**Hand-over after the customer visit: crop-spraying quadcopter drone**

The customer is a spraying contractor whose fields are too small, steep or wet for a tractor. He needs an electric quadcopter that carries 25 litres (25 kg) of spray and is worked by one pilot from the field edge. We expect to sell 600 a year.

**Work**
- A flight lasts 0.13 h, just under 8 minutes, and starts with a full tank.
- Spray flow reaches 20 litres a minute. Drop size is set in flight, separately from flow.
- The pilot sees how much liquid is left.
- The aircraft holds its height over the crop, reacts to obstacles and lights the ground at dusk.

**Handling**
- It rides in a pickup, in a space 1,150 mm long, 700 wide and 850 high, and is made ready without tools.
- Two people lift it. With battery and empty tank it may weigh 45 kg.
- It is filled from buckets, through an opening at least 120 mm across.
- The suction filter is cleaned in the field without tools and without lifting the aircraft.

**Battery**
The customer keeps his 18-cell packs: 67.5 V, 15 Ah, 7.5 kg, with their own switch. The body of a pack is 115 x 248 mm in plan, and the pack is 318 high without its handle. Its blade plug points down from an overhang on one broad side, and two grooves run down the other.

**Surroundings**
It works outdoors from 0 to 40 °C in dust, spray mist and crop chemicals, and is hosed down daily. Pilots land on stubble with a full tank; reckon with twice the full weight on the legs.

**Our side**
We are a small aircraft builder. Assembly is by hand with ordinary tools, and tooling must suit 600 aircraft a year.

# The design

## What 25 litres asks of four rotors

I budget 33 kg with battery and empty tank, so 58 kg at take-off. Each rotor carries 58 × 9.81 / 4 = 142 N in hover.

The propellers are 1,050 mm across and hover loaded at 2,550 rpm. At 3,300 rpm, thrust rises by (3,300/2,550)² = 1.67, to 238 N.

I reckon with 8 kW full and 4 kW empty, a mean of 6 kW. The pack holds 67.5 × 15 = 1,012 Wh, and 0.13 h takes 780 Wh of it.

A landing at twice full weight puts 58 × 9.81 × 2 / 4 = 284 N on each leg.

## Getting two metres of rotors into a pickup

Opposite rotors stand about 2,030 mm apart, so the arms must stow.

| Choice | Option | Result |
|---|---|---|
| Arms | Fold side by side at one level | One tube must pass outside the other arm's 74 mm collar: 620 + 2 × (37 + 21) = 736 mm; the limit is 700 |
| | **Front arms fold above rear arms** | About 620 mm wide |
| Blades | Rigid propeller laid along the arm | Reaches 525 mm past folded motors that stand 280 mm aft and 458 mm forward; nearly 1,800 mm long |
| | **Two pivoted blades** | Lie back along the arm |
| Spray | Pressure nozzles | Flow and drop size both follow pressure |
| | **Spinning discs** | Disc speed sets the drops, pump speed the flow |
| Spray heads | On a boom | One more thing to fold |
| | **Under the rear motors** | Fold with the arms, in the rotors' downwash |

The front deck lies 103 mm above the rear one, and both rise aft by 7°. Folded tubes therefore pass about 178 mm apart in height. Spread, the front arms reach forward and down, the rear ones aft and up, which brings the motors within 18 mm of one level.

The tank stands in the middle, so emptying it shifts the balance little. The battery sits aft, against the nose with its electronics.

## Frame and legs

Two 25 x 70 x 2 mm box rails join four corner blocks. Decks above and below the blocks are the cross members. Full thrust gives 238 N × 0.70 m = 167 N·m at a rail; over 61 mm between decks that is 2.7 kN in each.

Each landing hoop is a 25 x 1.5 mm tube. At 284 N and a 130 mm lever it sees 37 N·m; over 614 mm³ that is 60 MPa. The folded spray heads hang within the hoops' front bays.

## An arm joint that closes by hand

The arm swings on an 8 mm pin. A collar with an M64 x 2 thread then hooks the arm's flange and draws it against the fixed barrel. A sprung catch clicks over its 18 notches and stops it from loosening. Folded tubes snap into clips on the rails.

The arm is a 42 x 38 mm carbon tube. Where it leaves the flange, 238 N × 0.61 m / 2,400 mm³ = 60 MPa.

The collar is the joint's weak point. A hand torque of 10 N·m gives 10 / (0.2 × 0.064) = 0.8 kN of preload, while 150 N·m across the 60 mm flange pulls with 2.5 kN. Even on a quarter of the 8.7 mm of engaged thread that is 2,500 / (π × 64 × 8.7 / 8) = 11 MPa of shear, against some 200 for the aluminium. The collar holds, but the faces can work under load. That could cost an arm in flight, so a hand-closed over-centre clamp with a catch must replace the thread. Keeping the 60 x 48 mm ring face shut takes 8 × 150 × 0.06 / (0.06² + 0.048²) = 12 kN on a full ring. The barrel's face is eased on the hinge side, so the clamp must pull harder; how much must be worked out, and closing force and wear must be tested.

## Torque at each axis

- **Rotor.** About 2 kW at 85% and 267 rad/s needs 6.4 N·m; the motor is rated at 7. If the empty aircraft comes out at 38 kg, a full tank takes nearly all of that, 6.4 × 63 / 58 = 6.95, so the winding's heat in hover must be measured at 40 °C. At 3,300 rpm it needs 10.7, against a peak of 14. Drive is direct, on two 6001 bearings.
- **Blade pivot.** A blade of about 0.136 kg, centred 0.23 m out, pulls 3.7 kN at 3,300 rpm. Its 10 x 12 mm bush sees 31 MPa. The pull lines the blade up.
- **Spray disc.** It is 80 mm across and turns at up to 16,000 rpm. Ten litres a minute needs 0.167 kg/s × 0.04² × 1,676 = 0.45 N·m. A motor with an 18 mm rotor gives 0.3 continuously, enough for full flow only up to about 10,700 rpm. Ours has a 24 mm rotor of the same length, good for 0.3 × (24/18)² = 0.53, and is rated at 0.48; the pair weighs 0.2 kg more. On a spent battery, at 54 V and 85%, each draws 0.45 × 1,676 / (0.85 × 54) = 16 A, so fuse and plug are rated at 20 A and the lead has 1 mm² cores.
- **Pump.** There is one for each side. At 10 l/min a 7 mm hose runs at 4.3 m/s and loses about half a bar over 1.6 m; the anti-drip valve takes 0.3 bar. A 42 mm impeller at 9,000 rpm has a tip speed of 19.8 m/s, so ½ρu² is 2 bar before losses.

## Pieces and processes

| Pieces | Material | Process | What it asks of the shape |
|---|---|---|---|
| Rails | Aluminium 6063-T6 | Sawn, drilled | Constant section |
| Decks | Aluminium 6061-T6 | Laser cut | Flat |
| Tank saddles | Aluminium 5052-H32 | Laser cut, bent | One bend |
| Corner blocks | Aluminium 6061-T6 | Milled | Pockets with cutter radii |
| Barrels, arm sockets, collars | Aluminium 6061-T6 | Turned, then milled | Round bodies |
| Hinge links, hubs | Aluminium 7075-T6 | Milled | Reach from two or three faces |
| Hoops | Aluminium 6061-T6 | Tube bent | One bend radius, 56 mm |
| Blades | PA6-CF30 | Injection moulded | Draft, cored root |
| Motor mounts, leg sockets, battery bay | PA6-GF30 | Injection moulded | Draft, cored thick places |
| Nose shells and lid | ASA | Injection moulded | Parting at belt and lid edge |
| Tank | HDPE | Rotationally moulded | Rounded; fittings welded on |
| Manifold, pump housings, discs | PP-GF30 | Injection moulded | Seal seats reamed |
| Controller cases | Aluminium A380 | Die cast | Drafted fins |
| Arm clips | TPU | Injection moulded | Springy jaws |

At 600 aircraft a year most moulded arm pieces run to 2,400, which carries a mould. One large hollow tank per aircraft suits the simpler rotational mould.

Bought in: stators and magnet rings for the rotor motors, complete pump and spray-disc motors, bearings, carbon arm tubes, radars, camera, converters, flow meter, load cells, flight electronics, hand controller and survey receiver.

## Leads and hoses through a moving joint

The battery feeds a distribution board under the rear deck. Arm harnesses, and the hoses to the rear arms, run inside the tubes and pass the hinge beside the link, with 60 mm of extra length so that they feed out as the arm folds. One CAN bus joins the electronics. One pilot works the aircraft from the hand controller; its radio's reach from the field edge is to be tested. The hand controller disarms the rotors; the aircraft has no stop button. The battery's own switch cuts all drives, and must be off while people fill, fold, clean or lift it.

## Assembly and service

Rails, blocks and decks come first, then battery bay, arms, power box, the nose's lower shell, legs, sensors and the nose's top. The tank is lowered in complete with its pumps; propellers and battery follow. Motor leads end in ring lugs on screws, so a motor is changed without solder. The filter comes out below with the drain cap.

## Check against the brief

The model below still lacks the arm clamp, the filter's new place with its valve, the weight saving and the merging of moulded pieces; they hold up its release, and the arm clamp and the blades' whirl test its first flight too.

| Target | Verdict |
|---|---|
| 25 litres | Tank laid out for it; fill volume to be measured |
| 0.13 h flight | Missed at the 38 kg estimated from the pieces, if 23% of the charge is kept back; at 33 kg the rotors alone use up the rest, and the discs take up to 25 × (0.04 × 1,676)² / 0.85 = 132 kJ, or 37 Wh, on top, so it is missed there too, with hover power still to be measured |
| 20 l/min | To be tested |
| Drop size apart from flow | To be tested: finest drops at full flow take 0.45 N·m of the disc motor's 0.48, for the 75 s in which 20 l/min empties the tank |
| Liquid left | Four load cells under the tank; accuracy to be tested |
| Height, obstacles, light | Two radars and two 20 W lamps; to be tested |
| 1,150 x 700 x 850 mm | Met: about 1,000 x 620 x 770 |
| No tools | Partly missed: collars and blades move by hand, but a hand-tight collar doesn't keep the arm's faces shut |
| 45 kg | Met: 33 kg budgeted, about 38 estimated from the pieces |
| 120 mm filler | Met: 172 at the mouth, 144 at the strainer's floor |
| Filter cleaned in place | Partly missed: only on level ground with the tank empty, as no valve shuts it off; 12 mm to spare. It must come out sideways, behind a hand valve, and room be found for both |
| Customer's battery | Body met: 115 x 248 mm goes into a keyed bay of 115.9 x 248.9 at its foot. Plug, grooves, collar and latch ledge are drawn to assumed sizes, and must be measured on his packs before bay and socket are released |
| Twice weight on landing | To be tested: the tube sees 60 MPa with four legs sharing the load, or 65 if the empty aircraft weighs 38 kg, but the nylon sockets need drop tests |
| Hose-down, chemicals, 0 to 40 °C | To be tested |
| Hand assembly, 600 a year | Assembly met: the tank's fittings, the manifold and the pumps' hose barbs need plastic welding equipment, so these are bought ready welded, ring nuts included; tooling not costed, and some 40 moulds are a lot for 600 a year, so pieces whose mould doesn't pay must be merged or machined |

Two more risks remain. At 38 kg, hover power rises with weight to the power 1.5, and the same battery energy, less the discs' share, lasts about 6.4 minutes, short of the target; about 6.5 kg must come out, plus whatever the other changes add, from arms and joints too, as the four milled corner blocks weigh only 4 × 0.3 l × 2.7 kg/l = 3.2 kg, or the customer be asked if at most 6.4 minutes will do. Blade flutter is estimated to start near 3,600 rpm in warm glass-filled nylon, only 9% above top speed, so the blades are moulded in stiffer carbon-filled nylon. Flutter speed goes with the root of the stiffness in twist: half as much again would give 3,600 × √1.5 = 4,400 rpm, 34% above top speed. That stiffness is still to be measured on warm blades, and they need a whirl test before flight.

design.py (build123d, millimetres) builds the pieces and their assembly, and ends with product, the parts list, where each made piece names the folder of its shop programs. Its other words: bodies: what moves as one, the first standing still; joins: how the copies of a body hold; joints: a tree, each at 0 in the pose drawn; stops: copies that meet at the end of a range; cables: drawn only; order: each copy with the way it comes from, and how far; show: about six seconds of the product at work; beside: lies by the product; limbs: a latch, tab or flap that bends as part of its piece; yearly: how many are made in a year; spec: the ratings, loads, sizes and flows of such a product; drives: what moves each axis; tools: tool points with their payload; balances: it walks, flies, swims or balances. Part 1 of 6:

FILE: design.py
import functools
import math
from collections import namedtuple

from build123d import *

# x runs aft, y to the aircraft's right, z up.

CUT = Mode.SUBTRACT
UP, DOWN = (0, 0, 1), (0, 0, -1)
SIDES = (1, -1)  # right, left
PIPE_THREAD = 9.73  # ISO 7-1, size 1/8
PITCH = {3: 0.5, 4: 0.7, 5: 0.8, 6: 1, 8: 1.25, PIPE_THREAD: 0.907}  # ISO metric coarse threads, and the pipe thread
CLEAR = {3: 3.4, 4: 4.5, 5: 5.5, 6: 6.6}  # ISO 273 medium
PILOT = {2.9: 2.3, 3.5: 2.8, 4.2: 3.3}  # holes for thread-forming screws
BOARD_T = 1.6
SINK = {3: 6.72, 6: 13.44}  # heads of ISO 10642
Drilling = namedtuple("Drilling", "at along d depth tap ream sink", defaults=(0, 0, 0))  # tap: depth of thread; ream: finished size; sink: countersink


def sin(a):
    return math.sin(math.radians(a))


def cos(a):
    return math.cos(math.radians(a))


def tan(a):
    return math.tan(math.radians(a))


def ring(r, count, start=0):
    return [(r * cos(start + 360 * k / count), r * sin(start + 360 * k / count)) for k in range(count)]


def grid(xs, ys):
    return [(x, y) for x in xs for y in ys]


def both(half):
    """An outline from its half at +y."""
    return [*half, *((p[0], -p[1], *p[2:]) for p in reversed(half) if p[1])]


def rect(x0, x1, y0, y1, r=0):
    return [(x0, y0, r), (x1, y0, r), (x1, y1, r), (x0, y1, r)]


def point(frame, *xyz):
    return (frame * Pos(*xyz)).position


def way(frame, *xyz):
    return point(frame, *xyz) - frame.position


# ---- Layout: both pairs of arms lie in planes that rise aft, the rear pair a step lower ----
TILT = 7
RAIL_OUT, RAIL_W, RAIL_H, RAIL_WALL, RAIL_R = 140, 25, 70, 2, 1.5
RAIL_IN = RAIL_OUT - RAIL_W
BLOCK_H, DECK_T = 58, 3
DECK_IN, DECK_OUT = BLOCK_H / 2, BLOCK_H / 2 + DECK_T
End = namedtuple("End", "deck sweep out fold cant rail_x rail_z aft")
FRONT = End(Location((-402, 0, 546.5), (0, -TILT, 0)), sweep=20, out=106, fold=110, cant=10, rail_x=75, rail_z=-7, aft=1)
REAR = End(Location((208, 0, 443), (0, -TILT, 0)), sweep=-37.5, out=107, fold=127.5, cant=0, rail_x=-62, rail_z=-3, aft=-1)
ARMS = [(FRONT, 1), (FRONT, -1), (REAR, 1), (REAR, -1)]
ARM_NAMES = ["front right", "front left", "rear right", "rear left"]
SPIN = [1, -1, -1, 1]  # 1: anticlockwise from above

# ---- Arm hinge: x along the arm from the joint face, the pin toward +y ----
BARREL_D, BARREL_L, BARREL_BORE, BARREL_FLOOR = 66, 78, 48, -40
LOCK_D, LOCK_PITCH, LOCK_THREAD, LOCK_STEP = 64, 2, (-1.3, -14), -18  # M64 x 2 on the barrel's end
FLANGE_D, FLANGE_L = 60, 19  # on the arm's socket; the collar draws it against the barrel's face
PILOT_D, PILOT_L = 52, 2
SLOT_H, SLOT_FLOOR = 22, -15
PIN_X, PIN_Y, PIN_D, PIN_L = -56, 20, 8, 40  # ISO 2338 pin
PIN_SCREW = Drilling((PIN_X, PIN_Y + PIN_D, 15.5), (0, -1, 0), 4, 10, 6)  # a set screw keeps the pin
SWING_Y, SWING_RELIEF = 19, 1.1  # the joint face is eased where the socket swings past
BARREL_SCREWS = grid((-7, 7), (-17, 17))
DOWEL_D, DOWEL_L, DOWEL_Y = 4, 12, -20  # clocks the barrel on its block
BARREL_SKIN = [(25.5, -BARREL_L - PILOT_L), (PILOT_D / 2 - 0.08, -BARREL_L - 1.5), (PILOT_D / 2 - 0.08, -BARREL_L), (31.5, -BARREL_L), (31.5, -70), (BARREL_D / 2, -68), (BARREL_D / 2, LOCK_STEP - 1), (LOCK_D / 2, LOCK_STEP),
               (LOCK_D / 2, LOCK_THREAD[0]), (LOCK_D / 2 + LOCK_THREAD[0], 0)]
BARREL_DOWEL = Drilling((-BARREL_L - PILOT_L, DOWEL_Y, 0), (1, 0, 0), DOWEL_D - 0.2, DOWEL_L / 2 + 2, ream=DOWEL_D)
BARREL_HOLES = [Drilling((-BARREL_L - PILOT_L, y, z), (1, 0, 0), CLEAR[5], BARREL_L + PILOT_L + BARREL_FLOOR + 2) for y, z in BARREL_SCREWS]
LINK_T, LINK_EDGE, LINK_EYE, BUSH_D, BUSH_L, BUSH_FLANGE = 19.7, 23.5, 9.5, 10, 6.5, 1
LINK_KEY, LINK_HEEL = 2.5, 3.5  # the link's end is keyed this deep in the socket
LINK = [(LINK_KEY, LINK_HEEL), (LINK_KEY, LINK_EDGE), (PIN_X + 10, LINK_EDGE, 5.2), (PIN_X + 5, PIN_Y + LINK_EYE, 5), (PIN_X - LINK_EYE, PIN_Y + LINK_EYE, 9), (PIN_X - LINK_EYE, PIN_Y - LINK_EYE, 9), (-24, PIN_Y - LINK_EYE, 8), (-17, LINK_HEEL, 6)]
LINK_SCREWS = [(9.5, -5), (9.5, 5)]
COLLAR_D, COLLAR_IN, COLLAR_OUT, COLLAR_TRAVEL, COLLAR_THREAD, COLLAR_RELIEF = 74, -15, 25, 17, (-10, 1), 5
COLLAR_NOTCHES, NOTCH = 18, rect(28, 35.5, -3, 3, 1.5)  # a ratchet in the collar's mouth
CATCH_X, CATCH_ROOT, CATCH_PAD, CATCH_TIP, CATCH_W, CATCH_T, CATCH_TOP = -40, -35.5, COLLAR_IN - 2.2, -11.6, 18, 2, 34.6
CATCH = [(-43.5, LINK_EDGE), (CATCH_ROOT, LINK_EDGE), (-32.5, LINK_EDGE + 1.5), (-28.6, 32.4), (CATCH_PAD, 31), (CATCH_PAD, CATCH_TOP), (-30, CATCH_TOP), (-34, LINK_EDGE + 3), (-36, LINK_EDGE + CATCH_T), (-43.5, LINK_EDGE + CATCH_T)]
CATCH_TOOTH = [(31, -2.7), (CATCH_TOP, -2.7), (CATCH_TOP, -1.9), (31.6, 2.7), (31, 2.7)]  # ramped for tightening, square against loosening
LINK_HOLES = [*(Drilling((LINK_KEY, y, z), (-1, 0, 0), 5, 15.5, 12.5) for y, z in LINK_SCREWS), Drilling((CATCH_X, LINK_EDGE, 0), (0, -1, 0), 3, 10, 7.5)]
TUBE_D, TUBE_BORE = 42, 38
FLANGE_T, SPIGOT_END, SPIGOT_BORE = 9, 92, 33
SOCKET_SKIN = [(FLANGE_D / 2 - 0.6, 0), (FLANGE_D / 2 - 0.1, 0.5), (FLANGE_D / 2 - 0.1, FLANGE_L - 0.5), (FLANGE_D / 2 - 0.6, FLANGE_L), (TUBE_BORE / 2 - 0.08, FLANGE_L), (TUBE_BORE / 2 - 0.08, SPIGOT_END - 1), (TUBE_BORE / 2 - 1, SPIGOT_END)]
SOCKET_KEYWAY = rect(LINK_HEEL - 3.4, LINK_EDGE + 3.4, -LINK_T / 2 - 0.08, LINK_T / 2 + 0.08, 3.2)
CLOCK_X, CLOCK_L = FLANGE_L + 3.5, 6  # a pin in the socket and a notch in the tube set the rotor's cant
CLOCK_HOLE = Drilling((CLOCK_X, TUBE_BORE / 2, 0), (0, -1, 0), DOWEL_D - 0.2, 6, ream=DOWEL_D)
LEAD_Y = -6  # harness and hose pass the hinge side by side, through a grommet in the socket
LEAD_SLOT = Location(Plane((0, LEAD_Y, 0), UP, (1, 0, 0)))
SOCKET_HOLES = [Drilling((LINK_KEY, y, z), (1, 0, 0), CLEAR[5], FLANGE_T) for y, z in LINK_SCREWS]
COLLAR_SKIN = [(COLLAR_D / 2 - 0.5, COLLAR_IN), (COLLAR_D / 2, COLLAR_IN + 0.5), (COLLAR_D / 2, COLLAR_OUT - 4), (33, COLLAR_OUT)]
COLLAR_BORE = [(LOCK_D / 2 + 0.3, COLLAR_IN), (LOCK_D / 2 + 0.3, COLLAR_THREAD[0] - 0.3), (LOCK_D / 2, COLLAR_THREAD[0]), (LOCK_D / 2, COLLAR_THREAD[1]), (LOCK_D / 2 + 0.3, COLLAR_THREAD[1]), (LOCK_D / 2 + 0.3, COLLAR_RELIEF),
               (FLANGE_D / 2, COLLAR_RELIEF), (FLANGE_D / 2, FLANGE_L), (TUBE_D / 2 + 0.4, FLANGE_L), (TUBE_D / 2 + 0.4, COLLAR_OUT)]
BAND_X, BAND_L, BAND_D = 190, 36, 50
ROD_X, ROD_L = 374, 172
MOTOR_X = 630

# ---- Arm end: origin on the tube's axis under the motor, x outward, z along the rotor's axis ----
TUBE_R = TUBE_D / 2
MOUNT_L, MOUNT_W, MOUNT_TOP, MOUNT_WALL, MOUNT_GAP = 108, 61, 34, 3, 0.5
LIMITER_L, MOUNT_SQUEEZE = 60, 0.4  # the screws draw mount and clamp this much together round the tube before their metal sleeves go solid
MOUNT_FOOT, SKIRT_Y = MOUNT_TOP - LIMITER_L - MOUNT_SQUEEZE, 21
PEDESTAL_L, PLATFORM_D, MOUNT_WINDOWS = 74, 90, [rect(x - 5.5, x + 5.5, 6, 27, 3) for x in (-11, 11)]
MOUNT_SCREWS = grid((-24, 24), (-28, 28))
LIMITERS, LIMITER_HEAD, MOUNT_BOSS = {5: (8, 12.5), 6: (10, 14)}, 1.5, 13  # screw: sleeve and head of the limiter that carries its load past the nylon
LIMITER_D = LIMITERS[5][0]
HOSE_X, HOSE_D, HOSE_EXIT, ATOMIZER_X = 44, 9, 43, -13
PEG_D, TRAY_PEG = 5, -100  # a peg in the tube sets the controller's angle
CROSS_BOLT_Z, CROSS_BOLT_HOLE, CROSS_BOLT_BOSS, CROSS_BOLT_SEAT = 10, 4.1, 10, MOUNT_W / 2  # a bolt through mount and tube sets the motor's angle, and keeps it
TUBE_END, END_CAP_D, END_CAP_L = 55, 50, 18
MOTOR_D, BASE_RIM, BASE_FLOOR, POST_TOP, POST_D = 112, 52, 46, 80, 38
STACK, STATOR_D, TEETH, POLES = (58, 78), 100, 24, 28
BEARING, BEARING_SEAT, BEARING_SHOULDER = (12, 28, 8), 13.99, 12.5  # 6001 in an N7 seat
BEARING_Z = (MOUNT_TOP + 2, POST_TOP - BEARING[2])
FLOATING_SEAT, WAVE_SPRING, SPACER_D = 14.01, (22, 27.6, 2), 16  # the upper outer ring slides on a wave spring, and a spacer joins the inner rings
SHAFT_END = BEARING_Z[0] + 0.5  # short of the inner ring, which its washer clamps
BASE_SKIN = [(46, MOUNT_TOP), (MOTOR_D / 2, 47), (MOTOR_D / 2, BASE_RIM), (21, BASE_RIM), (21, STACK[0]), (POST_D / 2 - 0.02, STACK[0]), (POST_D / 2 - 0.02, POST_TOP - 0.8), (POST_D / 2 - 0.8, POST_TOP)]
BASE_DISH, BASE_SLOTS, BASE_SLOT = (21, 53), 30, (44, 53, 6)  # slot: inner and outer radius, width
BASE_POCKETS, BASE_POCKET_D, BASE_POCKET_Z = ring(32, 4), 21, 37
BASE_HOLES = [Drilling((x, y, MOUNT_TOP), UP, 5, BASE_FLOOR - MOUNT_TOP + 3, BASE_FLOOR - MOUNT_TOP + 2) for x, y in MOUNT_SCREWS]
RING_Z, RING_BORE, BELL_TOP, BELL_CEILING, BELL_SPIGOT = (53, 84.5), 107, 92, 85, 80
BELL_SKIN = [(RING_BORE / 2 - 0.5, BELL_SPIGOT), (RING_BORE / 2 - 0.03, BELL_SPIGOT + 0.5), (RING_BORE / 2 - 0.03, RING_Z[1]), (MOTOR_D / 2, RING_Z[1]), (MOTOR_D / 2, 87.5), (52, 89), (30, BELL_TOP)]
BELL_MOUTH = [(6.4, BELL_TOP), (6, BELL_TOP - 0.4)]
BELL_DISH, BELL_VENTS, BELL_VENT, BELL_VENT_TOP = (8.4, 51), 8, rect(44, 60, -15, 15, 3.5), 86
SHAFT_HEAD = (18, 3)
SHAFT_SKIN = [(5.5, SHAFT_END), (6, SHAFT_END + 0.5), (6, POST_TOP), (6.02, POST_TOP + 1), (6.02, BELL_TOP), (SHAFT_HEAD[0] / 2, BELL_TOP), (SHAFT_HEAD[0] / 2, BELL_TOP + SHAFT_HEAD[1] - 0.5), (SHAFT_HEAD[0] / 2 - 0.5, BELL_TOP + SHAFT_HEAD[1])]
SHAFT_HOLE = Drilling((0, 0, SHAFT_END), UP, 8, 21, 17)
PIVOT_R, HUB_W, HUB_TOP, PLATE_Z, PLATE_T, HUB_BLOCK = 42, 34, 100, 118, 4, 20
HUB_SCREWS, PLATE_SCREWS, PIVOTS = grid((-12, 12), (-19, 19)), [(-14.5, 0), (14.5, 0)], [(-PIVOT_R, 0), (PIVOT_R, 0)]
HUB_END = PIVOT_R + HUB_W / 2
HUB = both([(HUB_END, HUB_W / 2, 16), (HUB_BLOCK + 3, HUB_W / 2, 6), (17, 25, 5), (-17, 25, 5), (-HUB_BLOCK - 3, HUB_W / 2, 6), (-HUB_END, HUB_W / 2, 16)])
HUB_CENTRE = rect(-HUB_BLOCK, HUB_BLOCK, -13, 13, 5)
HUB_WINDOW, HUB_SILL = rect(-10, 10, -15, 15), 105  # across the hub, under its plate
PLATE = both([(HUB_END, HUB_W / 2, 16), (32, HUB_W / 2, 10), (18, 12, 10), (-18, 12, 10), (-32, HUB_W / 2, 10), (-HUB_END, HUB_W / 2, 16)])
BELL_HOLES = [Drilling((x, y, BELL_TOP), DOWN, 4, 10, 9) for x, y in HUB_SCREWS]
HUB_HOLES = [*(Drilling((x, y, HUB_TOP), DOWN, CLEAR[4], 10) for x, y in HUB_SCREWS), *(Drilling((x, y, PLATE_Z), DOWN, 4, 13, 10) for x, y in PLATE_SCREWS)]
PIVOT_HOLES = [Drilling((x, y, BELL_TOP), UP, CLEAR[6], 10, sink=SINK[6]) for x, y in PIVOTS]
EYE_D, ROOT_W, ROOT_T, ROOT_END, WASHER_D, WASHER_T = 33, 32.4, 15.8, 18, 24, 1
ROOT_GROOVES, ROOT_GROOVE_W, ROOT_GROOVE_END, ROOT_SKIN = [(9, 11.6), (15.2, 3.9)], 2.8, 94, 3.6  # where each pair starts: they core the thick root from below, along its pull
INSERT_D = 22  # an aluminium insert spreads the pivot's load in the eye
BLADE_BUSH = (10, 12, 12)  # ISO 3547 wrapped bush, lined with PTFE: the pull lines a blade up within a degree
SLEEVE_D, SLEEVE_SEAT = BLADE_BUSH[0], 3  # the pivot is seated in hub and plate, so that its bolt only clamps
SLEEVE_SKIN = [(SLEEVE_D / 2 - 0.3, HUB_TOP - SLEEVE_SEAT), (SLEEVE_D / 2 - 0.01, HUB_TOP - SLEEVE_SEAT + 0.3), (SLEEVE_D / 2 - 0.01, PLATE_Z + PLATE_T - 0.3), (SLEEVE_D / 2 - 0.3, PLATE_Z + PLATE_T)]
PLATE_HOLES = [Drilling((x, y, PLATE_T), DOWN, SLEEVE_D - 0.2, PLATE_T + 5, ream=SLEEVE_D) for x, y in PIVOTS]
EYE_HOLE = Drilling((0, 0, ROOT_T / 2), DOWN, INSERT_D - 0.5, ROOT_T + 10, ream=INSERT_D)
FRICTION_RING, RING_RECESS = (12, 2), (8.3, 1.4)  # an O-ring in the insert, squeezed by a fifth, gives the pivot 0.2 N m of friction
INSERT_SKIN = [(INSERT_D / 2 - 0.4, -ROOT_T / 2), (INSERT_D / 2 + 0.02, 0.6 - ROOT_T / 2), (INSERT_D / 2 + 0.02, ROOT_T / 2)]
INSERT_BORE = [(RING_RECESS[0], ROOT_T / 2), (RING_RECESS[0], ROOT_T / 2 - RING_RECESS[1]), (BLADE_BUSH[1] / 2, ROOT_T / 2 - RING_RECESS[1]), (BLADE_BUSH[1] / 2, -ROOT_T / 2)]
BLADE_Z, BLADE_FOLD, CAMBER, TRAILING_T = HUB_TOP + WASHER_T + ROOT_T / 2, (-114.5, 114.5), 0.04, 0.8
BLADE_RISE = 1.4  # the aerofoil lies over the eye's middle, so that its pull takes back the bending of its lift
# From the pivot: station, leading edge, trailing edge, pitch angle, thickness, and where along the chord it is thickest. The propeller is 1050 across.
# The oval root, trimmed to the eye, runs out into the aerofoil without a step. The aerofoil's mass lies well forward, against flutter
# At 3300 rpm a blade pulls 3.7 kN: about 52 MPa at most in the eye, and 24 in the neck; in hover, three fifths of that
BLADE = [(-17, 20, -20, 0, 25, 0.5), (0, 20, -20, 0, 25, 0.5), (9, 17.5, -17.5, 0, 21.5, 0.5), (ROOT_END, 16.1, -16.1, 0, 17, 0.5), (32, 18.5, -21, 5, 11.2, 0.42), (48, 20.5, -27, 12, 8, 0.33), (61, 23, -33.5, 15, 6.8, 0.29),
         (75, 26, -40, 17, 6.2, 0.26), (91, 29, -46.5, 18, 5.9, 0.23), (108, 31, -50, 18, 5.8, 0.21), (150, 31, -47, 15.5, 5.8, 0.19), (185, 30, -43, 14, 5.8, 0.19), (220, 29, -39, 12.5, 5.8, 0.19),
         (260, 27.5, -35, 11, 5.7, 0.19), (300, 26, -31, 10, 5.6, 0.19), (345, 24, -26.5, 9, 5.2, 0.19), (390, 22, -22, 8, 4.5, 0.19), (425, 20, -18.5, 7.5, 3.7, 0.19), (455, 18, -15, 7, 2.9, 0.19), (483, 12, -8, 6.5, 2.2, 0.19)]
CHORD_STEPS = (1, 0.9, 0.76, 0.58, 0.38, 0.21, 0.09, 0.02)
ESC_X, ESC_W, ESC_SEAM, ESC_LOW, ESC_TOP, ESC_WALL = (-186, -64), 54, 33, 46, 58, 2.5
ESC_HOOD, ESC_FINS, ESC_FIN_PITCH, ESC_RAMP = (-182, -142), 9, 5.4, (-90, -84)  # the ramp over the motor's terminals: its foot, and where it starts to fall
ESC_SCREWS, ESC_EAR = grid((-158, -112), (-31, 31)), 11
TRAY_FLOOR, HARNESS_X, HARNESS_D = 22, -172, 9
SADDLE_TOP, SADDLE_EAR = TRAY_FLOOR - 0.4, 3.6
HARNESS_SLOT, HOSE_SLOT, GROMMET_T = Pos(HARNESS_X + 4, 0), Pos(HOSE_EXIT - 6, 0) * Rot(180, 0, 0), 1.2  # in the tube
PHASE_SLOTS, PHASE_R = (180 - 360 / BASE_SLOTS, 180, 180 + 360 / BASE_SLOTS), BASE_SLOT[0] + BASE_SLOT[2] / 2  # the phase leads enter by three cooling slots
ESC_BOARD, ESC_BOARD_Z, ESC_POSTS = rect(-182.3, -75, -22, 22, 3), 37.9, grid((-146, -79.5), (-17.5, 17.5))
ESC_PAD, ESC_BOSS_Z, PAD_T, FET_T = rect(-127, -105, -20.5, 20.5, 2), 41.6, 2, 0.7  # a boss squeezes the pad by 0.6 onto the transistors
ESC_RIB = -112  # a rib of the tray backs the board under the pad
ATOMIZER_LEAD, ATOMIZER_PITCH, ATOMIZER_HOLE = -160, 3, 1.5
TRAY_RIM, ESC_GASKET_T, HARNESS_GROMMET, SMALL_GROMMET = ESC_SEAM - 1, 1.5, 12, 6  # the seals of the controller and the holes for its grommets
PHASE_X, PHASE_Y, PHASE_D = -82.5, (-10, 0, 10), 4
TERMINAL_D, TERMINAL_L, TERMINAL_FLANGE = 5.5, 5, (7.5, 1)  # threaded brass bushes, soldered into the board, take the motor's ring lugs
LUG_D, LUG_T, LUG_BARREL = 8, 1, (5.6, 8, 14)  # DIN 46234 4-6; the barrel's diameter, and its ends from the screw
LUG_Z = ESC_BOARD_Z + BOARD_T + TERMINAL_FLANGE[1]
PHASE_Z = LUG_Z + LUG_T - LUG_BARREL[0] / 2
PHASE_HOLE, HARNESS_HOLE, HARNESS_PITCH, BATTERY_HOLE = TERMINAL_D + 0.1, 3.7, 7.2, 7.6  # in the boards, for the terminals and for leads of 6 and 25 mm2
ESC_HOLES = [Drilling((x, y, ESC_SEAM), UP, 4, 14, 12) for x, y in ESC_SCREWS]

# ---- Atomizer, under each rear motor ----
STALK_FLANGE, STALK_END, SHELL_END, SHELL_D, SHELL_WALL = 4, -122, -226, 68, 2.5
STALK_SCREWS, SHELL_CROWN, STALK_FLOOR = ring(10.5, 3, 60), 4, 3.5
STALK_HOLE, STALK_LUG, SHELL_STEP = 12, (-38, 15, 22), -172  # the hole passes the lead's plug, and a split grommet closes it; the lug's place, diameter and height
STALK_DRAINS = [Drilling((18 * cos(a), 18 * sin(a), STALK_END + STALK_FLOOR + 1.4), (-cos(a), -sin(a), 0), 3, 7) for a in (0, 120, 240)]
SPRAY_MOTOR_TOP, SPRAY_PLUG_X, SPRAY_PLUG = SHELL_END + 62, -10, (11, 5, 22)  # the plug's diameter, and its ends above the motor
STALK_KNEE, STALK_WAIST, STALK_COLLAR = (21.5, -64), (20.5, -108), (25, 10)  # radius and level; the collar's radius and height
NECK_D, NECK_END, NECK_FLOOR, NECK_SPIGOT, NECK_BORE, CARRIER_D, CARRIER_Z = 42, -314, -231, -217, 35, 36, (-294, -282)
NECK_SKIN = [(NECK_D / 2 - 0.5, NECK_END), (NECK_D / 2, NECK_END + 0.5), (NECK_D / 2, -238), (31, -235), (SHELL_D / 2, -232), (SHELL_D / 2, SHELL_END), (31.2, SHELL_END), (31.2, NECK_SPIGOT - 0.6), (30.6, NECK_SPIGOT)]
NECK_CUP, NECK_HOLE, SPRAY_MOTOR_SCREWS = 52, 14, ring(12.5, 3)  # the motor's pilot sits in a hole that is reamed in line with the carrier's seat
NECK_MOUTH = [(CARRIER_D / 2 + 0.5, NECK_END), (CARRIER_D / 2 + 0.5, CARRIER_Z[0] - 3), (CARRIER_D / 2, CARRIER_Z[0] - 1), (CARRIER_D / 2, CARRIER_Z[1]), (NECK_BORE / 2, CARRIER_Z[1]), (NECK_BORE / 2, NECK_FLOOR)]
CARRIER_RING, RING_GROOVE, SCREW_GROOVE = (33, 1.5), (16.8, -292.5, -290.5), (17.2, -288, -285)  # the carrier slides in on an O-ring, and a set screw keeps it
CARRIER_SCREW = Drilling((-SCREW_GROOVE[0] - 4, 0, sum(SCREW_GROOVE[1:]) / 2), (1, 0, 0), 3, 7, 5)
SHELL_SCREW_Z, SHELL_SCREWS = -221.5, (60, 180, 300)
INLET_Z, INLET_SLANT, ELBOW_TOP, VALVE_Z = -303, 20, -265, (-212, -132)
VALVE_PAD, VALVE_SCREWS = 35, grid((-10, 10), (-180, -152))
INLET_WAY = (cos(INLET_SLANT), 0, sin(INLET_SLANT))
ELBOW_STEM = (3, -4)  # its R 1/8 taper thread, outside and inside the neck's skin; it jams in an Rp 1/8 port, and unscrews to let the carrier out
NECK_HOLES = [*(Drilling((x, y, SHELL_END), DOWN, CLEAR[3], 7) for x, y in SPRAY_MOTOR_SCREWS), *(Drilling((31.2 * cos(a), 31.2 * sin(a), SHELL_SCREW_Z), (-cos(a), -sin(a), 0), 3, 8, 7) for a in SHELL_SCREWS),
              Drilling((NECK_D / 2 + 2 * INLET_WAY[0], 0, INLET_Z + 2 * INLET_WAY[2]), (-INLET_WAY[0], 0, -INLET_WAY[2]), PIPE_THREAD, 13, 8.5)]
SHELL_HOLES = [Drilling((35 * cos(a), 35 * sin(a), SHELL_SCREW_Z), (-cos(a), -sin(a), 0), CLEAR[3], 6) for a in SHELL_SCREWS]
NECK_DRAINS = [Drilling((x, y, SHELL_END), DOWN, 3, 15) for x, y in ring(23.5, 2, 90)]  # beside the motor's foot
SMALL_BEARING = (8, 16, 5)  # 688 in an M7 seat
CARRIER_SKIN = [(6.5, -311), (7, -310.5), (7, CARRIER_Z[0]), (CARRIER_D / 2 - 0.015, CARRIER_Z[0]), (CARRIER_D / 2 - 0.015, CARRIER_Z[1] - 1), (CARRIER_D / 2 - 0.4, CARRIER_Z[1])]
CARRIER_BORE = [(8.4, CARRIER_Z[1]), (7.995, CARRIER_Z[1] - 0.4), (7.995, CARRIER_Z[1] - SMALL_BEARING[2]), (4.5, CARRIER_Z[1] - SMALL_BEARING[2]), (4.5, -311)]
DISC_D, DISC_Z, DISC_RIBS, DISC_SEAT, DISC_FLAT = 80, -324, 24, -316, 3.2
SPINDLE_TOP, SPINDLE_END = -236, -325
SPINDLE_SKIN = [(3.6, SPINDLE_END), (4, SPINDLE_END + 0.4), (4, CARRIER_Z[1] + 1), (5, CARRIER_Z[1] + 1), (5, -254), (6, -253), (6, SPINDLE_TOP - 0.5), (5.5, SPINDLE_TOP)]
SPINDLE_HOLES = [Drilling((0, 0, SPINDLE_TOP), DOWN, 4.8, 15, ream=5), Drilling((0, 0, SPINDLE_END), UP, 4, 12, 9), Drilling((6, 0, -242), (-1, 0, 0), 3, 7, 5)]

# ---- Frame ----
RAIL_A, RAIL_B = (point(e.deck, e.rail_x, 0, e.rail_z) for e in (FRONT, REAR))
RAIL_L = (RAIL_B - RAIL_A).length
RAIL_SLOPE = math.degrees(math.asin((RAIL_A.Z - RAIL_B.Z) / RAIL_L))
RAIL = Location(RAIL_A, (0, RAIL_SLOPE, 0))
TONGUE_L, TONGUE_H, TONGUE_SCREWS = {FRONT: 42, REAR: 60}, 24, {FRONT: (7, 36), REAR: (8, 52)}
TONGUE_Y, RAIL_BOLT = (RAIL_IN + RAIL_WALL + 0.25, RAIL_OUT - RAIL_WALL - 0.25), 6  # bonded, and pinned by ISO 7379 shoulder screws in reamed holes
CLIP_AT, CLIP_W, CLIP_MOUTH, CLIP_R, CLIP_SCREWS = 252, 22, 35, 32, grid((-17, 17), (-14, 14))  # in TPU of 95 Shore A
CLIP = Location(point(RAIL, CLIP_AT, 0, 0), (0, -TILT, 0))
CABLE_CLIPS, HOSE_CLIP = (160, 350), (-54, 68, -8)
RAIL_LEADS = {HARNESS_D: (124, -41), 6: (135, -40), 4: (130.5, -47)}  # harness, supply and CAN lead under a rail
LOAD_CELLS, LOAD_CELL, CELL_SCREWS, CELL_EAR = (185, 400), (50, 22, 6), [(-32, 0), (32, 0)], 2
SADDLE_L, SADDLE_T, SADDLE_H, SADDLE_SLOT, SADDLE_SCREWS = 32, 3, 25, 9, [(-10, 0), (10, 0)]  # on each load cell a saddle is bolted to the tank's side
TANK_SIDE, BOSS_T, BOSS_H, BOSS_HOLE = 137, 3, 18, 12
SADDLE_Y = TANK_SIDE + BOSS_T - RAIL_OUT + RAIL_W / 2
SADDLE_HOLES = [Drilling((x, y, SADDLE_T), DOWN, CLEAR[3], SADDLE_T + 2, sink=SINK[3]) for x, y in SADDLE_SCREWS]


def seat(end):
    """Where the barrel meets the right-hand corner block, in the deck's frame; x along the arm."""
    return Pos(0, RAIL_OUT) * Rot(0, 0, 90 + end.sweep) * Pos(end.out - BARREL_L, 0)


def on_seat(end, x, y):
    return tuple(point(seat(end), x, y, 0))[:2]


def root(end, side):
    return end.deck * Pos(0, side * RAIL_OUT) * Rot(0, 0, side * (90 + end.sweep)) * Pos(end.out, 0)


HANDS = [-end.aft * side for end, side in ARMS]  # 1: folds anticlockwise from above
HINGES = [root(*arm) * Rot(0 if hand > 0 else 180, 0, 0) for arm, hand in zip(ARMS, HANDS)]
TUBES = [root(*arm) * Rot(-hand * arm[0].cant, 0, 0) for arm, hand in zip(ARMS, HANDS)]
MOTORS = [tube * Pos(MOTOR_X, 0, 0) for tube in TUBES]
ROTORS = [motor * Rot(0, 0, 90) for motor in MOTORS]
BLADES = [rotor * Rot(0, 0, a) * Pos(PIVOT_R, 0, BLADE_Z) for rotor in ROTORS for a in (0, 180)]
FOLDED = [point(CLIP.inverse() * hinge * Pos(PIN_X, PIN_Y) * Rot(0, 0, end.fold) * Pos(0, -PIN_Y), 0, 0, 0) for hinge, (end, _) in zip(HINGES[::2], ARMS[::2])]
CLIP_EYES = [(p.Y - RAIL_OUT, p.Z) for p in FOLDED]

# ---- Landing gear: each hoop lies in a plane that leans in ----
LEG_D, LEG_WALL, LEG_BEND, LEG_Y, LEG_LEAN = 25, 1.5, 56, 192, 7.5
HOOP = [(-386, 462), (-534, 178), (-568, 0), (-385, 0), (-243, 155), (28, 155), (163, 0), (366, 0), (226, 402)]
HOOPS = [Location((0, side * LEG_Y, LEG_D / 2), (90 + side * LEG_LEAN, 0, 0)) for side in SIDES]
SOCKET_D, SOCKET_L, SOCKET_T, SOCKET_SCREWS, SOCKET_BOLT = 33, 54, 4, [(-12, -27), (-12, 27)], 38
CROSS_D, CROSS_WALL, CROSS_GAP, CROSS_Z = 20, 1.5, 15, {FRONT: 366, REAR: 146}
TEE_WALL, TEE_L, TEE_REACH, TEE_GAP, TEE_BOLTS = 3.2, 32, {FRONT: 83, REAR: 52}, 0.2, [(23, -18), (23, 18)]
LAMP, LAMP_AT, STRAP_L, STRAP_FOOT, STRAP_SCREWS = (62, 112, 26), 116, 52, -12.1, grid((-17, 17), (-21, 21))
SHIN = (Vector(HOOP[1]) - Vector(HOOP[2])).normalized()
LAMP_SEAT = Location(Plane(Vector(HOOP[2]) + SHIN * LAMP_AT, SHIN, (SHIN.Y, -SHIN.X, 0)))


def leg(end, side):
    """Where a leg's axis meets the underside of its deck, and its way down from there."""
    top, low = (point(HOOPS[side < 0], *p, 0) for p in (HOOP[:2] if end is FRONT else HOOP[:-3:-1]))
    down, normal = (low - top).normalized(), way(end.deck, *UP)
    return top + down * ((point(end.deck, 0, 0, -DECK_OUT) - top).dot(normal) / down.dot(normal)), down


def leg_lean(end):
    return leg(end, 1)[1].get_angle(way(end.deck, *DOWN))


def leg_foot(end, side):
    """The face of a leg socket: z down from the deck, x the way the leg leans."""
    top, down = leg(end, side)
    normal = way(end.deck, *DOWN)
    return Location(Plane(top, down - normal * down.dot(normal), normal))


def leg_socket(end, side):
    return leg_foot(end, side) * Rot(0, leg_lean(end), 0)


def leg_screws(end):
    return [tuple(point(end.deck.inverse() * leg_foot(end, 1), x, y, 0))[:2] for x, y in SOCKET_SCREWS]


def tee(end, side):
    """Where a cross tube meets a leg: x along the cross tube inward, z across both tubes."""
    top, down = leg(end, side)
    inward = Vector(0, -side, 0)
    return Location(Plane(top + down * ((CROSS_Z[end] - top.Z) / down.Z), inward, inward.cross(-down)))


def tee_angle(end):
    return math.degrees(math.asin(leg(end, 1)[1].Y))


BLOCK_IN, FACE = 88, BARREL_D / 2
BLOCK = {FRONT: [(-47, BLOCK_IN, 4), (-47, 146, 6), on_seat(FRONT, 0, FACE), on_seat(FRONT, 0, -FACE), (62, 158, 8), (FRONT.rail_x, 144, 3), (FRONT.rail_x, BLOCK_IN, 4)],
         REAR: [(REAR.rail_x, BLOCK_IN, 4), (REAR.rail_x, 144, 3), (*on_seat(REAR, -50, FACE), 10), on_seat(REAR, 0, FACE), on_seat(REAR, 0, -FACE), (45, BLOCK_IN, 4)]}
BLOCK_BAY = {FRONT: [(28, BLOCK_IN, 2), (28, 150, 9), (-30, 131, 9), (-30, BLOCK_IN, 2)], REAR: [(4, BLOCK_IN, 2), (4, 146, 9), (-45, 130, 9), (-45, BLOCK_IN, 2)]}
BLOCK_POCKET = {FRONT: rect(36, 67, 106, 138, 9), REAR: None}
BLOCK_WINDOWS = [(rect(-42, -14, -17, 17, 3.5), 10), (rect(-24, 8, -11, 11, 3.5), 5)]  # in the rear block's forward side, with depths; the catch folds into them
DECK_SCREWS = {FRONT: [(-38, 96), on_seat(FRONT, -9, 24), (67, 96), on_seat(FRONT, -9, -24)], REAR: [(-54, 96), (-53, 135), (36, 96), on_seat(REAR, -9, -24), on_seat(REAR, -8, 26)]}
LOWER_SCREWS = {FRONT: DECK_SCREWS[FRONT][:3], REAR: DECK_SCREWS[REAR][:2]}
DECK_WINDOWS = {FRONT: (rect(-34, -8, -44, 44, 8), rect(-36, -6, -48, 48, 8)), REAR: (rect(4, 40, -28, 28, 8), None)}  # upper, lower
DECK_NOSE = [(-47, 78, 6), (-112, 70, 8), (-136, 24, 6)]

# ---- Nose, in the front deck's frame. A facet is a point on it, its bearing from ahead and its slope ----
NOSE_WALL, NOSE_BLEND, LEDGE_T, LID_EDGE = 2.5, 14, 1.8, 9
NOSE_BELT = [((-153, 131, 8), 53), ((-88, 180, 8), 66), ((0, 203, 8), 90), ((35, 203, 8), 130), ((125, 0, 8), 180)]
NOSE_TOP = [((-168, 0, 0), 0, 11), *((p, b, 3) for p, b in NOSE_BELT), ((-159, 0, 45), 0, 45), ((-123, 0, 81), 0, 73), ((-40, 0, 106), 0, 88), ((40, 0, 108), 180, 85),
            ((-27, 124, 96), 90, 82), ((-123, 62, 81), 42, 60), ((113, 107, 90), 130, 78), ((-27, 134, 93), 86, 55), ((-90, 180, 42), 48, 48), ((70, 135, 82), 125, 48), ((0, 0, -40), 0, -90)]
NOSE_BOTTOM = [((-168, 0, 0), 0, -20), *(((*p[:2], -8), b, -3) for p, b in NOSE_BELT), ((-153, 0, -40), 0, -56), ((0, 0, -70), 0, -90), ((-135, 120, -26), 42, -42), ((0, 196, -34), 88, -62), ((0, 0, 40), 0, 90)]
CHIN = [((-153.5, 0, -38), 0, -20), ((0, 38, -70), 90, -10), ((0, 0, -86), 0, -90), ((-55, 0, -80), 180, -35), ((0, 0, -30), 0, 90)]
BROW_X, BROW = -147, both([(-70, 44), (-33, 24, 4)])  # a recess in the chin, over the camera: its back, and its outline (z, y)
LID = both([(-180, 48), (-158, 84, 30), (-60, 130, 260), (60, 121, 300), (102, 108, 14), (108, 40, 60)])
LID_GAP, LID_LEDGE, LID_LAP = 0.4, 11, 4
VENT_X, VENT_Y, VENT_FLOOR, VENT_TEETH = (-58, -6), (48, 98), 91, 5
ARM_GAP, NOSE_TAIL = 35.5, 100
MAST, MAST_TOP, ANTENNA = (-14, 162), 107, (36, 30, 69)
MAST_FRAME = [Pos(MAST[0], side * MAST[1], MAST_TOP) * Rot(0, TILT, 0) for side in SIDES]
MAST_SCREWS = [(-11, 0), (11, 0)]
BELT_SCREWS = [(0, 5), (1, 6)]  # facet of the belt, and how far along it from its point
LID_FRONT, LID_REAR = (51, 20), (98, 62)
FLOOR_POSTS = grid((-100, 58), (-58, 58))
CAMERA, CAMERA_SCREWS = (-150, -112, 20, -84, -46), [(-122, -12), (-122, 12)]
DRAIN_SLOT = rect(-130, -122, 46, 66, 3)  # beside the chin
AVIONICS_TRAY, TRAY_T, DAMPERS, DAMPER_H = rect(-2, 72, -46, 46, 8), 3, grid((6, 64), (-38, 38)), 10
PILOT_SCREWS = grid((35,), (-38, 38))
MODULE_Y, MODULE_SCREWS = 72, (-32, 42)
SPRAY_BOARD, SPRAY_POSTS, SPRAY_BOARD_Z = rect(-114, -52, -48, 48, 3), grid((-109, -57), (-43, 43)), -24
PLUG_X, METER_PLUG, PILOT_PLUG, PUMP_PLUG, LAMP_PLUG, CELL_PLUG = -63, -7.5, 7, 21, 32, (-76, 40)  # on the spray board
PAYLOAD_LEAD, CONVERTER_LEAD, WIRE_HOLE, WIRE_PITCH = (-88, -34), (-98, -34), 1.8, 4.2  # two and four wires, soldered into the spray board
POWER_MODULE, POWER_SCREWS = rect(4, 64, -36, 36, 4), grid((34,), (-42, 42))
FLIGHT_MODULE, FLIGHT_SCREWS = rect(12, 58, -21, 21, 4), grid((35,), (-27, 27))  # the flight electronics' own converter hangs under the upper deck

# ---- Tank ----
TANK_WALL, TANK_BLEND, CAP_X, CAP_D, CAP_Z, CAP_FLUTES = 2.8, 10, -20, 216, (708, 745), 16
FILLER_D, FILLER_TOP, SPOUT_X, SUMP_Z, SUMP_FRONT = 190, 740, -30, 190, -142
LEDGE_Z = RAIL_H / 2 + LOAD_CELL[2] + SADDLE_T
TANK_SEAT = point(RAIL, 0, 0, LEDGE_Z)
BOSS_HOLES = [Drilling(tuple(point(RAIL, x, side * TANK_SIDE, LEDGE_Z + BOSS_H)), (0, -side, 0), BOSS_HOLE, 8) for side in SIDES for x in LOAD_CELLS]
TANK = [[((0, 159, 600), 90, 0), ((160, 0, 600), 180, 0), ((108, 159, 600), 140, 0), ((0, 159, 552), 90, -45), ((160, 0, 552), 180, -45), ((108, 159, 552), 140, -45), ((-272, 0, 620), 0, 4), ((-190, 160, 615), 47, 6), ((-245, 0, 651), 0, 45),
         ((-262, 0, 647), 0, 76), ((0, 0, 686), 0, 90), ((-60, 158, 638), 82, 58), ((-188, 157, 630), 52, 66), ((160, 0, 662), 180, 68), ((-272, 0, 590), 0, -76)],
        [((0, TANK_SIDE, 0), 90, 0), ((-260, 0, 0), 0, 0), ((-205, TANK_SIDE, 0), 47, 0), ((150, 0, 0), 180, 0), ((120, TANK_SIDE, 0), 135, 0), (tuple(TANK_SEAT), 0, RAIL_SLOPE - 90), ((0, 0, 618), 0, 90)],
        [((0, 111, 0), 90, 0), ((-254, 0, 0), 0, 0), ((-224, 111, 0), 47, 0), ((106, 0, 0), 180, 0), ((-254, 0, 520), 0, -46), ((0, 0, 412), 0, -90), ((0, 111, 445), 90, -32), ((106, 0, 450), 180, -55), ((0, 0, 614), 0, 90)],
        [((0, 90, 0), 90, 0), ((SUMP_FRONT, 0, 0), 0, 0), ((-126, 90, 0), 40, 0), ((58, 0, 0), 180, 0), ((42, 90, 0), 135, 0), ((0, 90, 247), 90, -38), ((58, 0, 250), 180, -35), ((0, 0, SUMP_Z), 0, -90), ((0, 0, 480), 0, 90)]]
SCOOP = [((-262, 0, 634), 180, -76), ((-140, 54, 677), -110, -42), ((-140, 54, 677), -155, -33), ((0, 200, 0), 90, 0), ((-300, 0, 0), 0, 0), ((0, 0, 730), 0, 90)]  # open to the side for the mould
ARCH = [((-90, 159, 614), -86, 45), ((-72, 159, 612), 200, 34), ((0, 120, 0), -90, 0), ((0, 200, 0), 90, 0), ((-330, 0, 0), 0, 0), ((0, 0, 480), 0, -90)]  # under the shoulder, from its front to the arm clip
FILLER_MOUTH, MOUTH_DEPTH, BREATHER, SPOUT_HOLE = 172, 4, Drilling((160, 0, 640), (-1, 0, 0), 12, 8), Drilling((SPOUT_X, 0, SUMP_Z), UP, 25, 12)
CAP_THREAD, FILLER_PITCH, GASKET_T, STRAINER_DEPTH = (718, 734), 6, 1.6, 80  # M190 x 6, open in three turns; a gasket is 2 thick and squeezed to GASKET_T
CAP_SEAT, RELIEF_STEP = FILLER_TOP + GASKET_T, 0.5  # the relief behind an inside thread stops short of the seat
FILLER_SKIN = [(91, CAP_Z[0]), (91, CAP_THREAD[0] - 2), (FILLER_D / 2, CAP_THREAD[0] - 2), (FILLER_D / 2, FILLER_TOP - 3.5), (FILLER_D / 2 - 3.5, FILLER_TOP)]
FILLER_BORE = [(88, FILLER_TOP), (88, FILLER_TOP - 2.4), (FILLER_MOUTH / 2, FILLER_TOP - 2.4), (FILLER_MOUTH / 2, CAP_Z[0])]  # with a recess for the strainer's rim
METER_Z, METER_PAD, METER_SCREWS = (244, 280), 9, grid((-24, 24), (235, 289))

PUMP_X, PUMP_Y, PUMP_Z, PUMP_MOTOR, VOLUTE_D, VOLUTE_L, VOLUTE_RIM, OUTLET_Z = -172, 41, 121, (54, 38), 54, 80, 60, 14

PUMPS = [Location(Plane((PUMP_X, side * PUMP_Y, PUMP_Z), UP, (1, 0, 0))) for side in SIDES]
PUMP_SCREWS, IMPELLER_D, VANES, PUMP_SHAFT, PUMP_FLAT = ring(15, 3), 42, 6, 6, 2.4
VOLUTE_STEP, IMPELLER_Z, IMPELLER_TOP, PUMP_SOCKET = 22, 8, 18, -18
OUTLET = Drilling((VOLUTE_D / 2 + 1, 0, OUTLET_Z), (-1, 0, 0), 10, 9)
SEAL_D, SEAL_T, PUMP_PILOT_L = 16, 5, 2  # a 6 x 16 x 5 pressure seal; the motor's pilot shares its reamed seat, centres the shaft in it and backs it
SEAL_TOP = PUMP_PILOT_L + SEAL_T
SEAL_SEAT = Drilling((0, 0, 0), UP, SEAL_D - 0.5, SEAL_TOP + 7, ream=SEAL_D, sink=SEAL_D + 1)
UNION_D, UNION_PITCH, UNION_RELIEF, RING_NUT_D, RING_NUT_L, RING_NUT_FLOOR, RIM_T = 64, 2, 8.5, 73, 28, 4, 4  # M64 x 2
MANIFOLD, MANIFOLD_WALL, DRAIN_Z, DRAIN_CAP_L, DRAIN_CAP_FLOOR = (34, 78, 37), 3.5, 56, 22, 3.5
NIPPLE_L, NIPPLE_BORE, NIPPLE_PILOT, SPOUT_L, SPOUT_BORE = 20, 44, UNION_D - 2 * MANIFOLD_WALL - 0.2, 9, 20
NIPPLE_SKIN = [(UNION_D / 2 - 1.3, 0), (UNION_D / 2, 1.3), (UNION_D / 2, NIPPLE_L), (NIPPLE_PILOT / 2, NIPPLE_L), (NIPPLE_PILOT / 2, NIPPLE_L + 3)]
FILTER_D, FILTER_L, DOWNPIPE_D, DOWNPIPE_END = 36.6, 40, 42, DRAIN_Z + 32  # a short basket plugs into the downpipe, and comes out under the standing aircraft
SPOUT_SKIN = [(SPOUT_HOLE.d / 2 - 0.1, -TANK_WALL), (SPOUT_HOLE.d / 2 - 0.1, 0), (VOLUTE_D / 2, 0), (VOLUTE_D / 2, SPOUT_L - RIM_T), (VOLUTE_RIM / 2, SPOUT_L - RIM_T), (VOLUTE_RIM / 2, SPOUT_L)]
PORT_SEAT, DRAIN_SEAT, FEED_SEAT = PUMP_X + VOLUTE_L + GASKET_T + NIPPLE_L - SPOUT_X, DRAIN_Z + NIPPLE_L - PUMP_Z, SUMP_Z - SPOUT_L - GASKET_T - NIPPLE_L - PUMP_Z  # where the nipples sit on the manifold
DOWNPIPE_L = PUMP_Z + FEED_SEAT + NIPPLE_L - DOWNPIPE_END
DOWNPIPE_SKIN = [(DOWNPIPE_D / 2, NIPPLE_SKIN[-1][1]), (DOWNPIPE_D / 2, DOWNPIPE_L)]
DOWNPIPE_BORE = [(FILTER_D / 2 + 1.2, DOWNPIPE_L), (FILTER_D / 2 + 0.2, DOWNPIPE_L - 1.5), (FILTER_D / 2 + 0.2, 0)]
DOWNPIPE_VENTS = [Drilling((0, side * (DOWNPIPE_D / 2 + 1), NIPPLE_SKIN[-1][1] + 3), (0, -side, 0), 3, 7) for side in SIDES]  # under the manifold's roof: its air rises into the tank, and the pumps flood

# ---- Battery and power ----
BATTERY_X, BATTERY_Y, BATTERY_Z, BAY_Z, BAY_WALL = (270, 385), 124, (236, 554), (428, 488), 3.5
GUIDE_END, HANDLE_X = 244, 308
BAY_KEYS, KEY_DEPTH, UNDERCUT = (-42.5, 42.5), 8, 10  # keys let the battery in one way round; latch and ledge are undercut
BUTTRESS_X, BUTTRESS_Y = BLOCK[REAR][-2][0] + 0.2, (-78, -60, 60, 78)  # ribs that lean the bay on the lower deck's edge
GUIDE_RIBS = (-114, -102, -90, 90, 102, 114)  # down the bay's front
LATCH_LEAN, LATCH_T, LATCH_FOOT, LATCH_W, LATCH_HOOK, LATCH_SCREWS, LATCH_OPEN = 0.6, 3, 4, 30, 54.3, (-30, -14), 5.5
LATCH_PAD, LATCH_TIP = 9.8, 1.3  # how far the latch's pad and its hook's tip stand behind the battery
LATCH_RELIEF = (1.5, 25, 37)  # depth, width and length of the recess inside the bay that keeps the latch screws' points off the battery
LATCH = Location((BATTERY_X[1] + LATCH_PAD, 0, BAY_Z[1]), (0, LATCH_LEAN, 0))
SHELF_X, SHELF_Y, SHELF_SCREWS = 176, 84, grid((-20, 36), (-72, 72))
PLUG, PLUG_Z, PLUG_SCREWS = (222, 260, 36), (494, 522), grid((241,), (-44, 44))
BOX, BOX_DEPTH, BOX_WALL, BOX_SCREWS = rect(-50, 36, -62, 62, 8), 118, 2.5, grid((-38, 24), (-70, 70))
BOX_RIM, BOX_FLANGE, BOX_GASKET_T, BOX_RIBS = -DECK_OUT - 2, 4, 3, range(-25, 12, 9)  # the box seals on the deck, and comes off the board and its plugs
POWER_BOARD, POWER_POSTS, PILLAR_L = rect(-41, 27, -53, 53, 3), grid((-36, 22), (-48, 48)), 80
POWER_BOARD_Z = -DECK_OUT - PILLAR_L - BOARD_T
VOLTS, BATTERY_LEAD, FRONT_LEAD, REAR_LEAD, NOSE_LEAD = 67.5, (16, 12), (-27, 32), (-9, 32), (5, 32)  # on the power board
BULLET_HOLE, BULLET_PITCH, CAN_ROW, MIDDLE_PLUG = 7.2, 14, 48.5, (4, 0)  # AS150 bullets and CAN plugs on the power board
BATTERY_PASS, FRONT_PASS, REAR_PASS, NOSE_PASS, CAN_PASSES = (18, 13), (-32, 28), (-10, 42), (-12, 17), [(-34, 6), (2, 0)]  # where the leads pass the deck
DECK_GROMMETS = {HARNESS_D: (16, [(x, side * y) for x, y in (BATTERY_PASS, FRONT_PASS, REAR_PASS) for side in SIDES]), 6: (12, grid(NOSE_PASS[:1], (NOSE_PASS[1], -NOSE_PASS[1]))), 4: (8, CAN_PASSES)}  # lead: hole, places
TERRAIN, TERRAIN_T, TERRAIN_SCREWS, TERRAIN_LEAD = rect(-34, 10, -24, 24, 4), 12, grid((-12,), (-30, 30)), (22, 0)  # the terrain radar looks down from the box's floor

# ---- Sensors between the front legs: origin on the cross tube's axis ----
SENSOR = Pos(tee(FRONT, 1).position.X, 0, CROSS_Z[FRONT])
CASE_X, CASE_Y, CASE_FLOOR, CASE_TOP, CASE_WALL, CASE_LOW = (-17, 32, 118), 60, -28, 20, 2.5, -14
CASE_SCREWS, RADAR_X, RADAR_D, RADAR_Z = grid((0,), (-44, 44)), 82, 96, (-205, -68)
RADAR_SCREWS = grid((RADAR_X - 34, RADAR_X + 22), (-40, 40))
GUARD, GUARD_T, GUARD_SCREWS = rect(-53, 53, -45, -1, 4), 3, [(-26, -8), (26, -8), (-46, -39), (0, -39), (46, -39)]  # the plate on the case's front
GUARD_SEAT = Pos(CASE_X[0], 0, CASE_TOP) * Rot(0, -1, 0) * Location(Plane((0, 0, 0), (0, -1, 0), (-1, 0, 0)))

# ---- Hand controller and survey receiver, on the ground beside the aircraft ----
REMOTE, RECEIVER, REMOTE_SCREEN = Location((-925, 385, 0), (0, 0, -67)), Pos(-921, 845, 0), rect(-106, 106, -52, 88, 3)


# ---- Sketches and features that the pieces share ----
def corners(points):
    """Each corner (x, y, radius) of a closed outline as the start, middle and end of its arc; a sharp one as one point."""
    out = []
    for before, here, after in zip([points[-1], *points], points, [*points[1:], points[0]]):
        p, r = Vector(*here[:2]), here[2] if len(here) > 2 else 0
        a, b = ((Vector(*q[:2]) - p).normalized() for q in (before, after))
        half = a.get_angle(b) / 2
        out.append((p + a * (r / tan(half)), p + (a + b).normalized() * (r / sin(half) - r), p + b * (r / tan(half))) if r else (p,))
    return out


def outline(points):
    arcs, edges = corners(points), []
    for here, after in zip(arcs, [*arcs[1:], arcs[0]]):
        if len(here) == 3:
            edges.append(Edge.make_three_point_arc(*here))
        if (after[0] - here[-1]).length > 1e-6:
            edges.append(Edge.make_line(here[-1], after[0]))
    return Face(Wire(edges))


def prism(points, z0, z1, draft=0, on=Plane.XY):
    """An outline drawn from z0 to z1, narrowing on the way by the draft."""
    rising = z1 > z0
    points = points if rising else [(p[0], -p[1], *p[2:]) for p in points]
    anticlockwise = sum(a[0] * b[1] - b[0] * a[1] for a, b in zip(points, [*points[1:], points[0]])) > 0
    face = outline(points if anticlockwise else points[::-1])
    reach = (0, 0, abs(z1 - z0))
    body = Solid.extrude_taper(face, reach, draft) if draft else Solid.extrude(face, reach)
    return Location(on) * Location((0, 0, z0), (0 if rising else 180, 0, 0)) * body


def rod(d, start, end, d_end=None):
    a, b = Vector(start), Vector(end)
    at = Plane(a, z_dir=b - a)
    return Solid.make_cylinder(d / 2, (b - a).length, at) if d_end in (None, d) else Solid.make_cone(d / 2, d_end / 2, (b - a).length, at)


def posts(places, d, z0, z1, draft=0):
    """Upright rounds, d across at z0, narrowing toward z1 by the draft."""
    return [rod(d, (x, y, z0), (x, y, z1), d - 2 * abs(z1 - z0) * tan(draft)) for x, y in places]


def section(points, axis="Z"):
    """A half section (radius, place along the axis), to be revolved."""
    return Plane.XZ * outline(points) if axis == "Z" else outline([(p[1], p[0], *p[2:]) for p in points])


def solid(skin):
    """A skin closed onto its axis."""
    return [(0, skin[0][1]), *skin, (0, skin[-1][1])]


def turned(points):
    return Solid.revolve(section(points), 360, Axis.Z)


def around(shape, count, axis=Axis.Z, start=0):
    return [shape.rotate(axis, start + 360 * k / count) for k in range(count)]


def paired(shape):
    return [shape, shape.mirror(Plane.XZ)]


def bores(holes):
    """Drilled, tapped and reamed holes; a thread is plain, at its major diameter."""
    out = []
    for h in holes:
        at, along = Vector(h.at), Vector(h.along)
        core, mouth = (h.d - PITCH[h.d], [(h.d / 2, 0), (h.d / 2, h.tap)]) if h.tap else (h.d, [(h.ream / 2, 0), (h.ream / 2, h.depth - 2)] if h.ream else [])
        tip = h.depth - 0.3 * core
        skin = [*mouth, *([(core / 2, mouth[-1][1]), (core / 2, tip)] if tip > mouth[-1][1] else [(0.01, mouth[-1][1])])] if mouth else [(core / 2, 0), (core / 2, h.depth)]
        skin = [(h.sink / 2, 0), (skin[0][0], h.sink / 2 - skin[0][0]), *skin[1:]] if h.sink else skin
        out.append(Location(Plane(at, z_dir=along)) * turned([(0, 0), *skin, (0, h.depth)]))
    return out


def normal(bearing, slope, side=1):
    return Vector(-cos(bearing) * cos(slope), side * sin(bearing) * cos(slope), sin(slope))
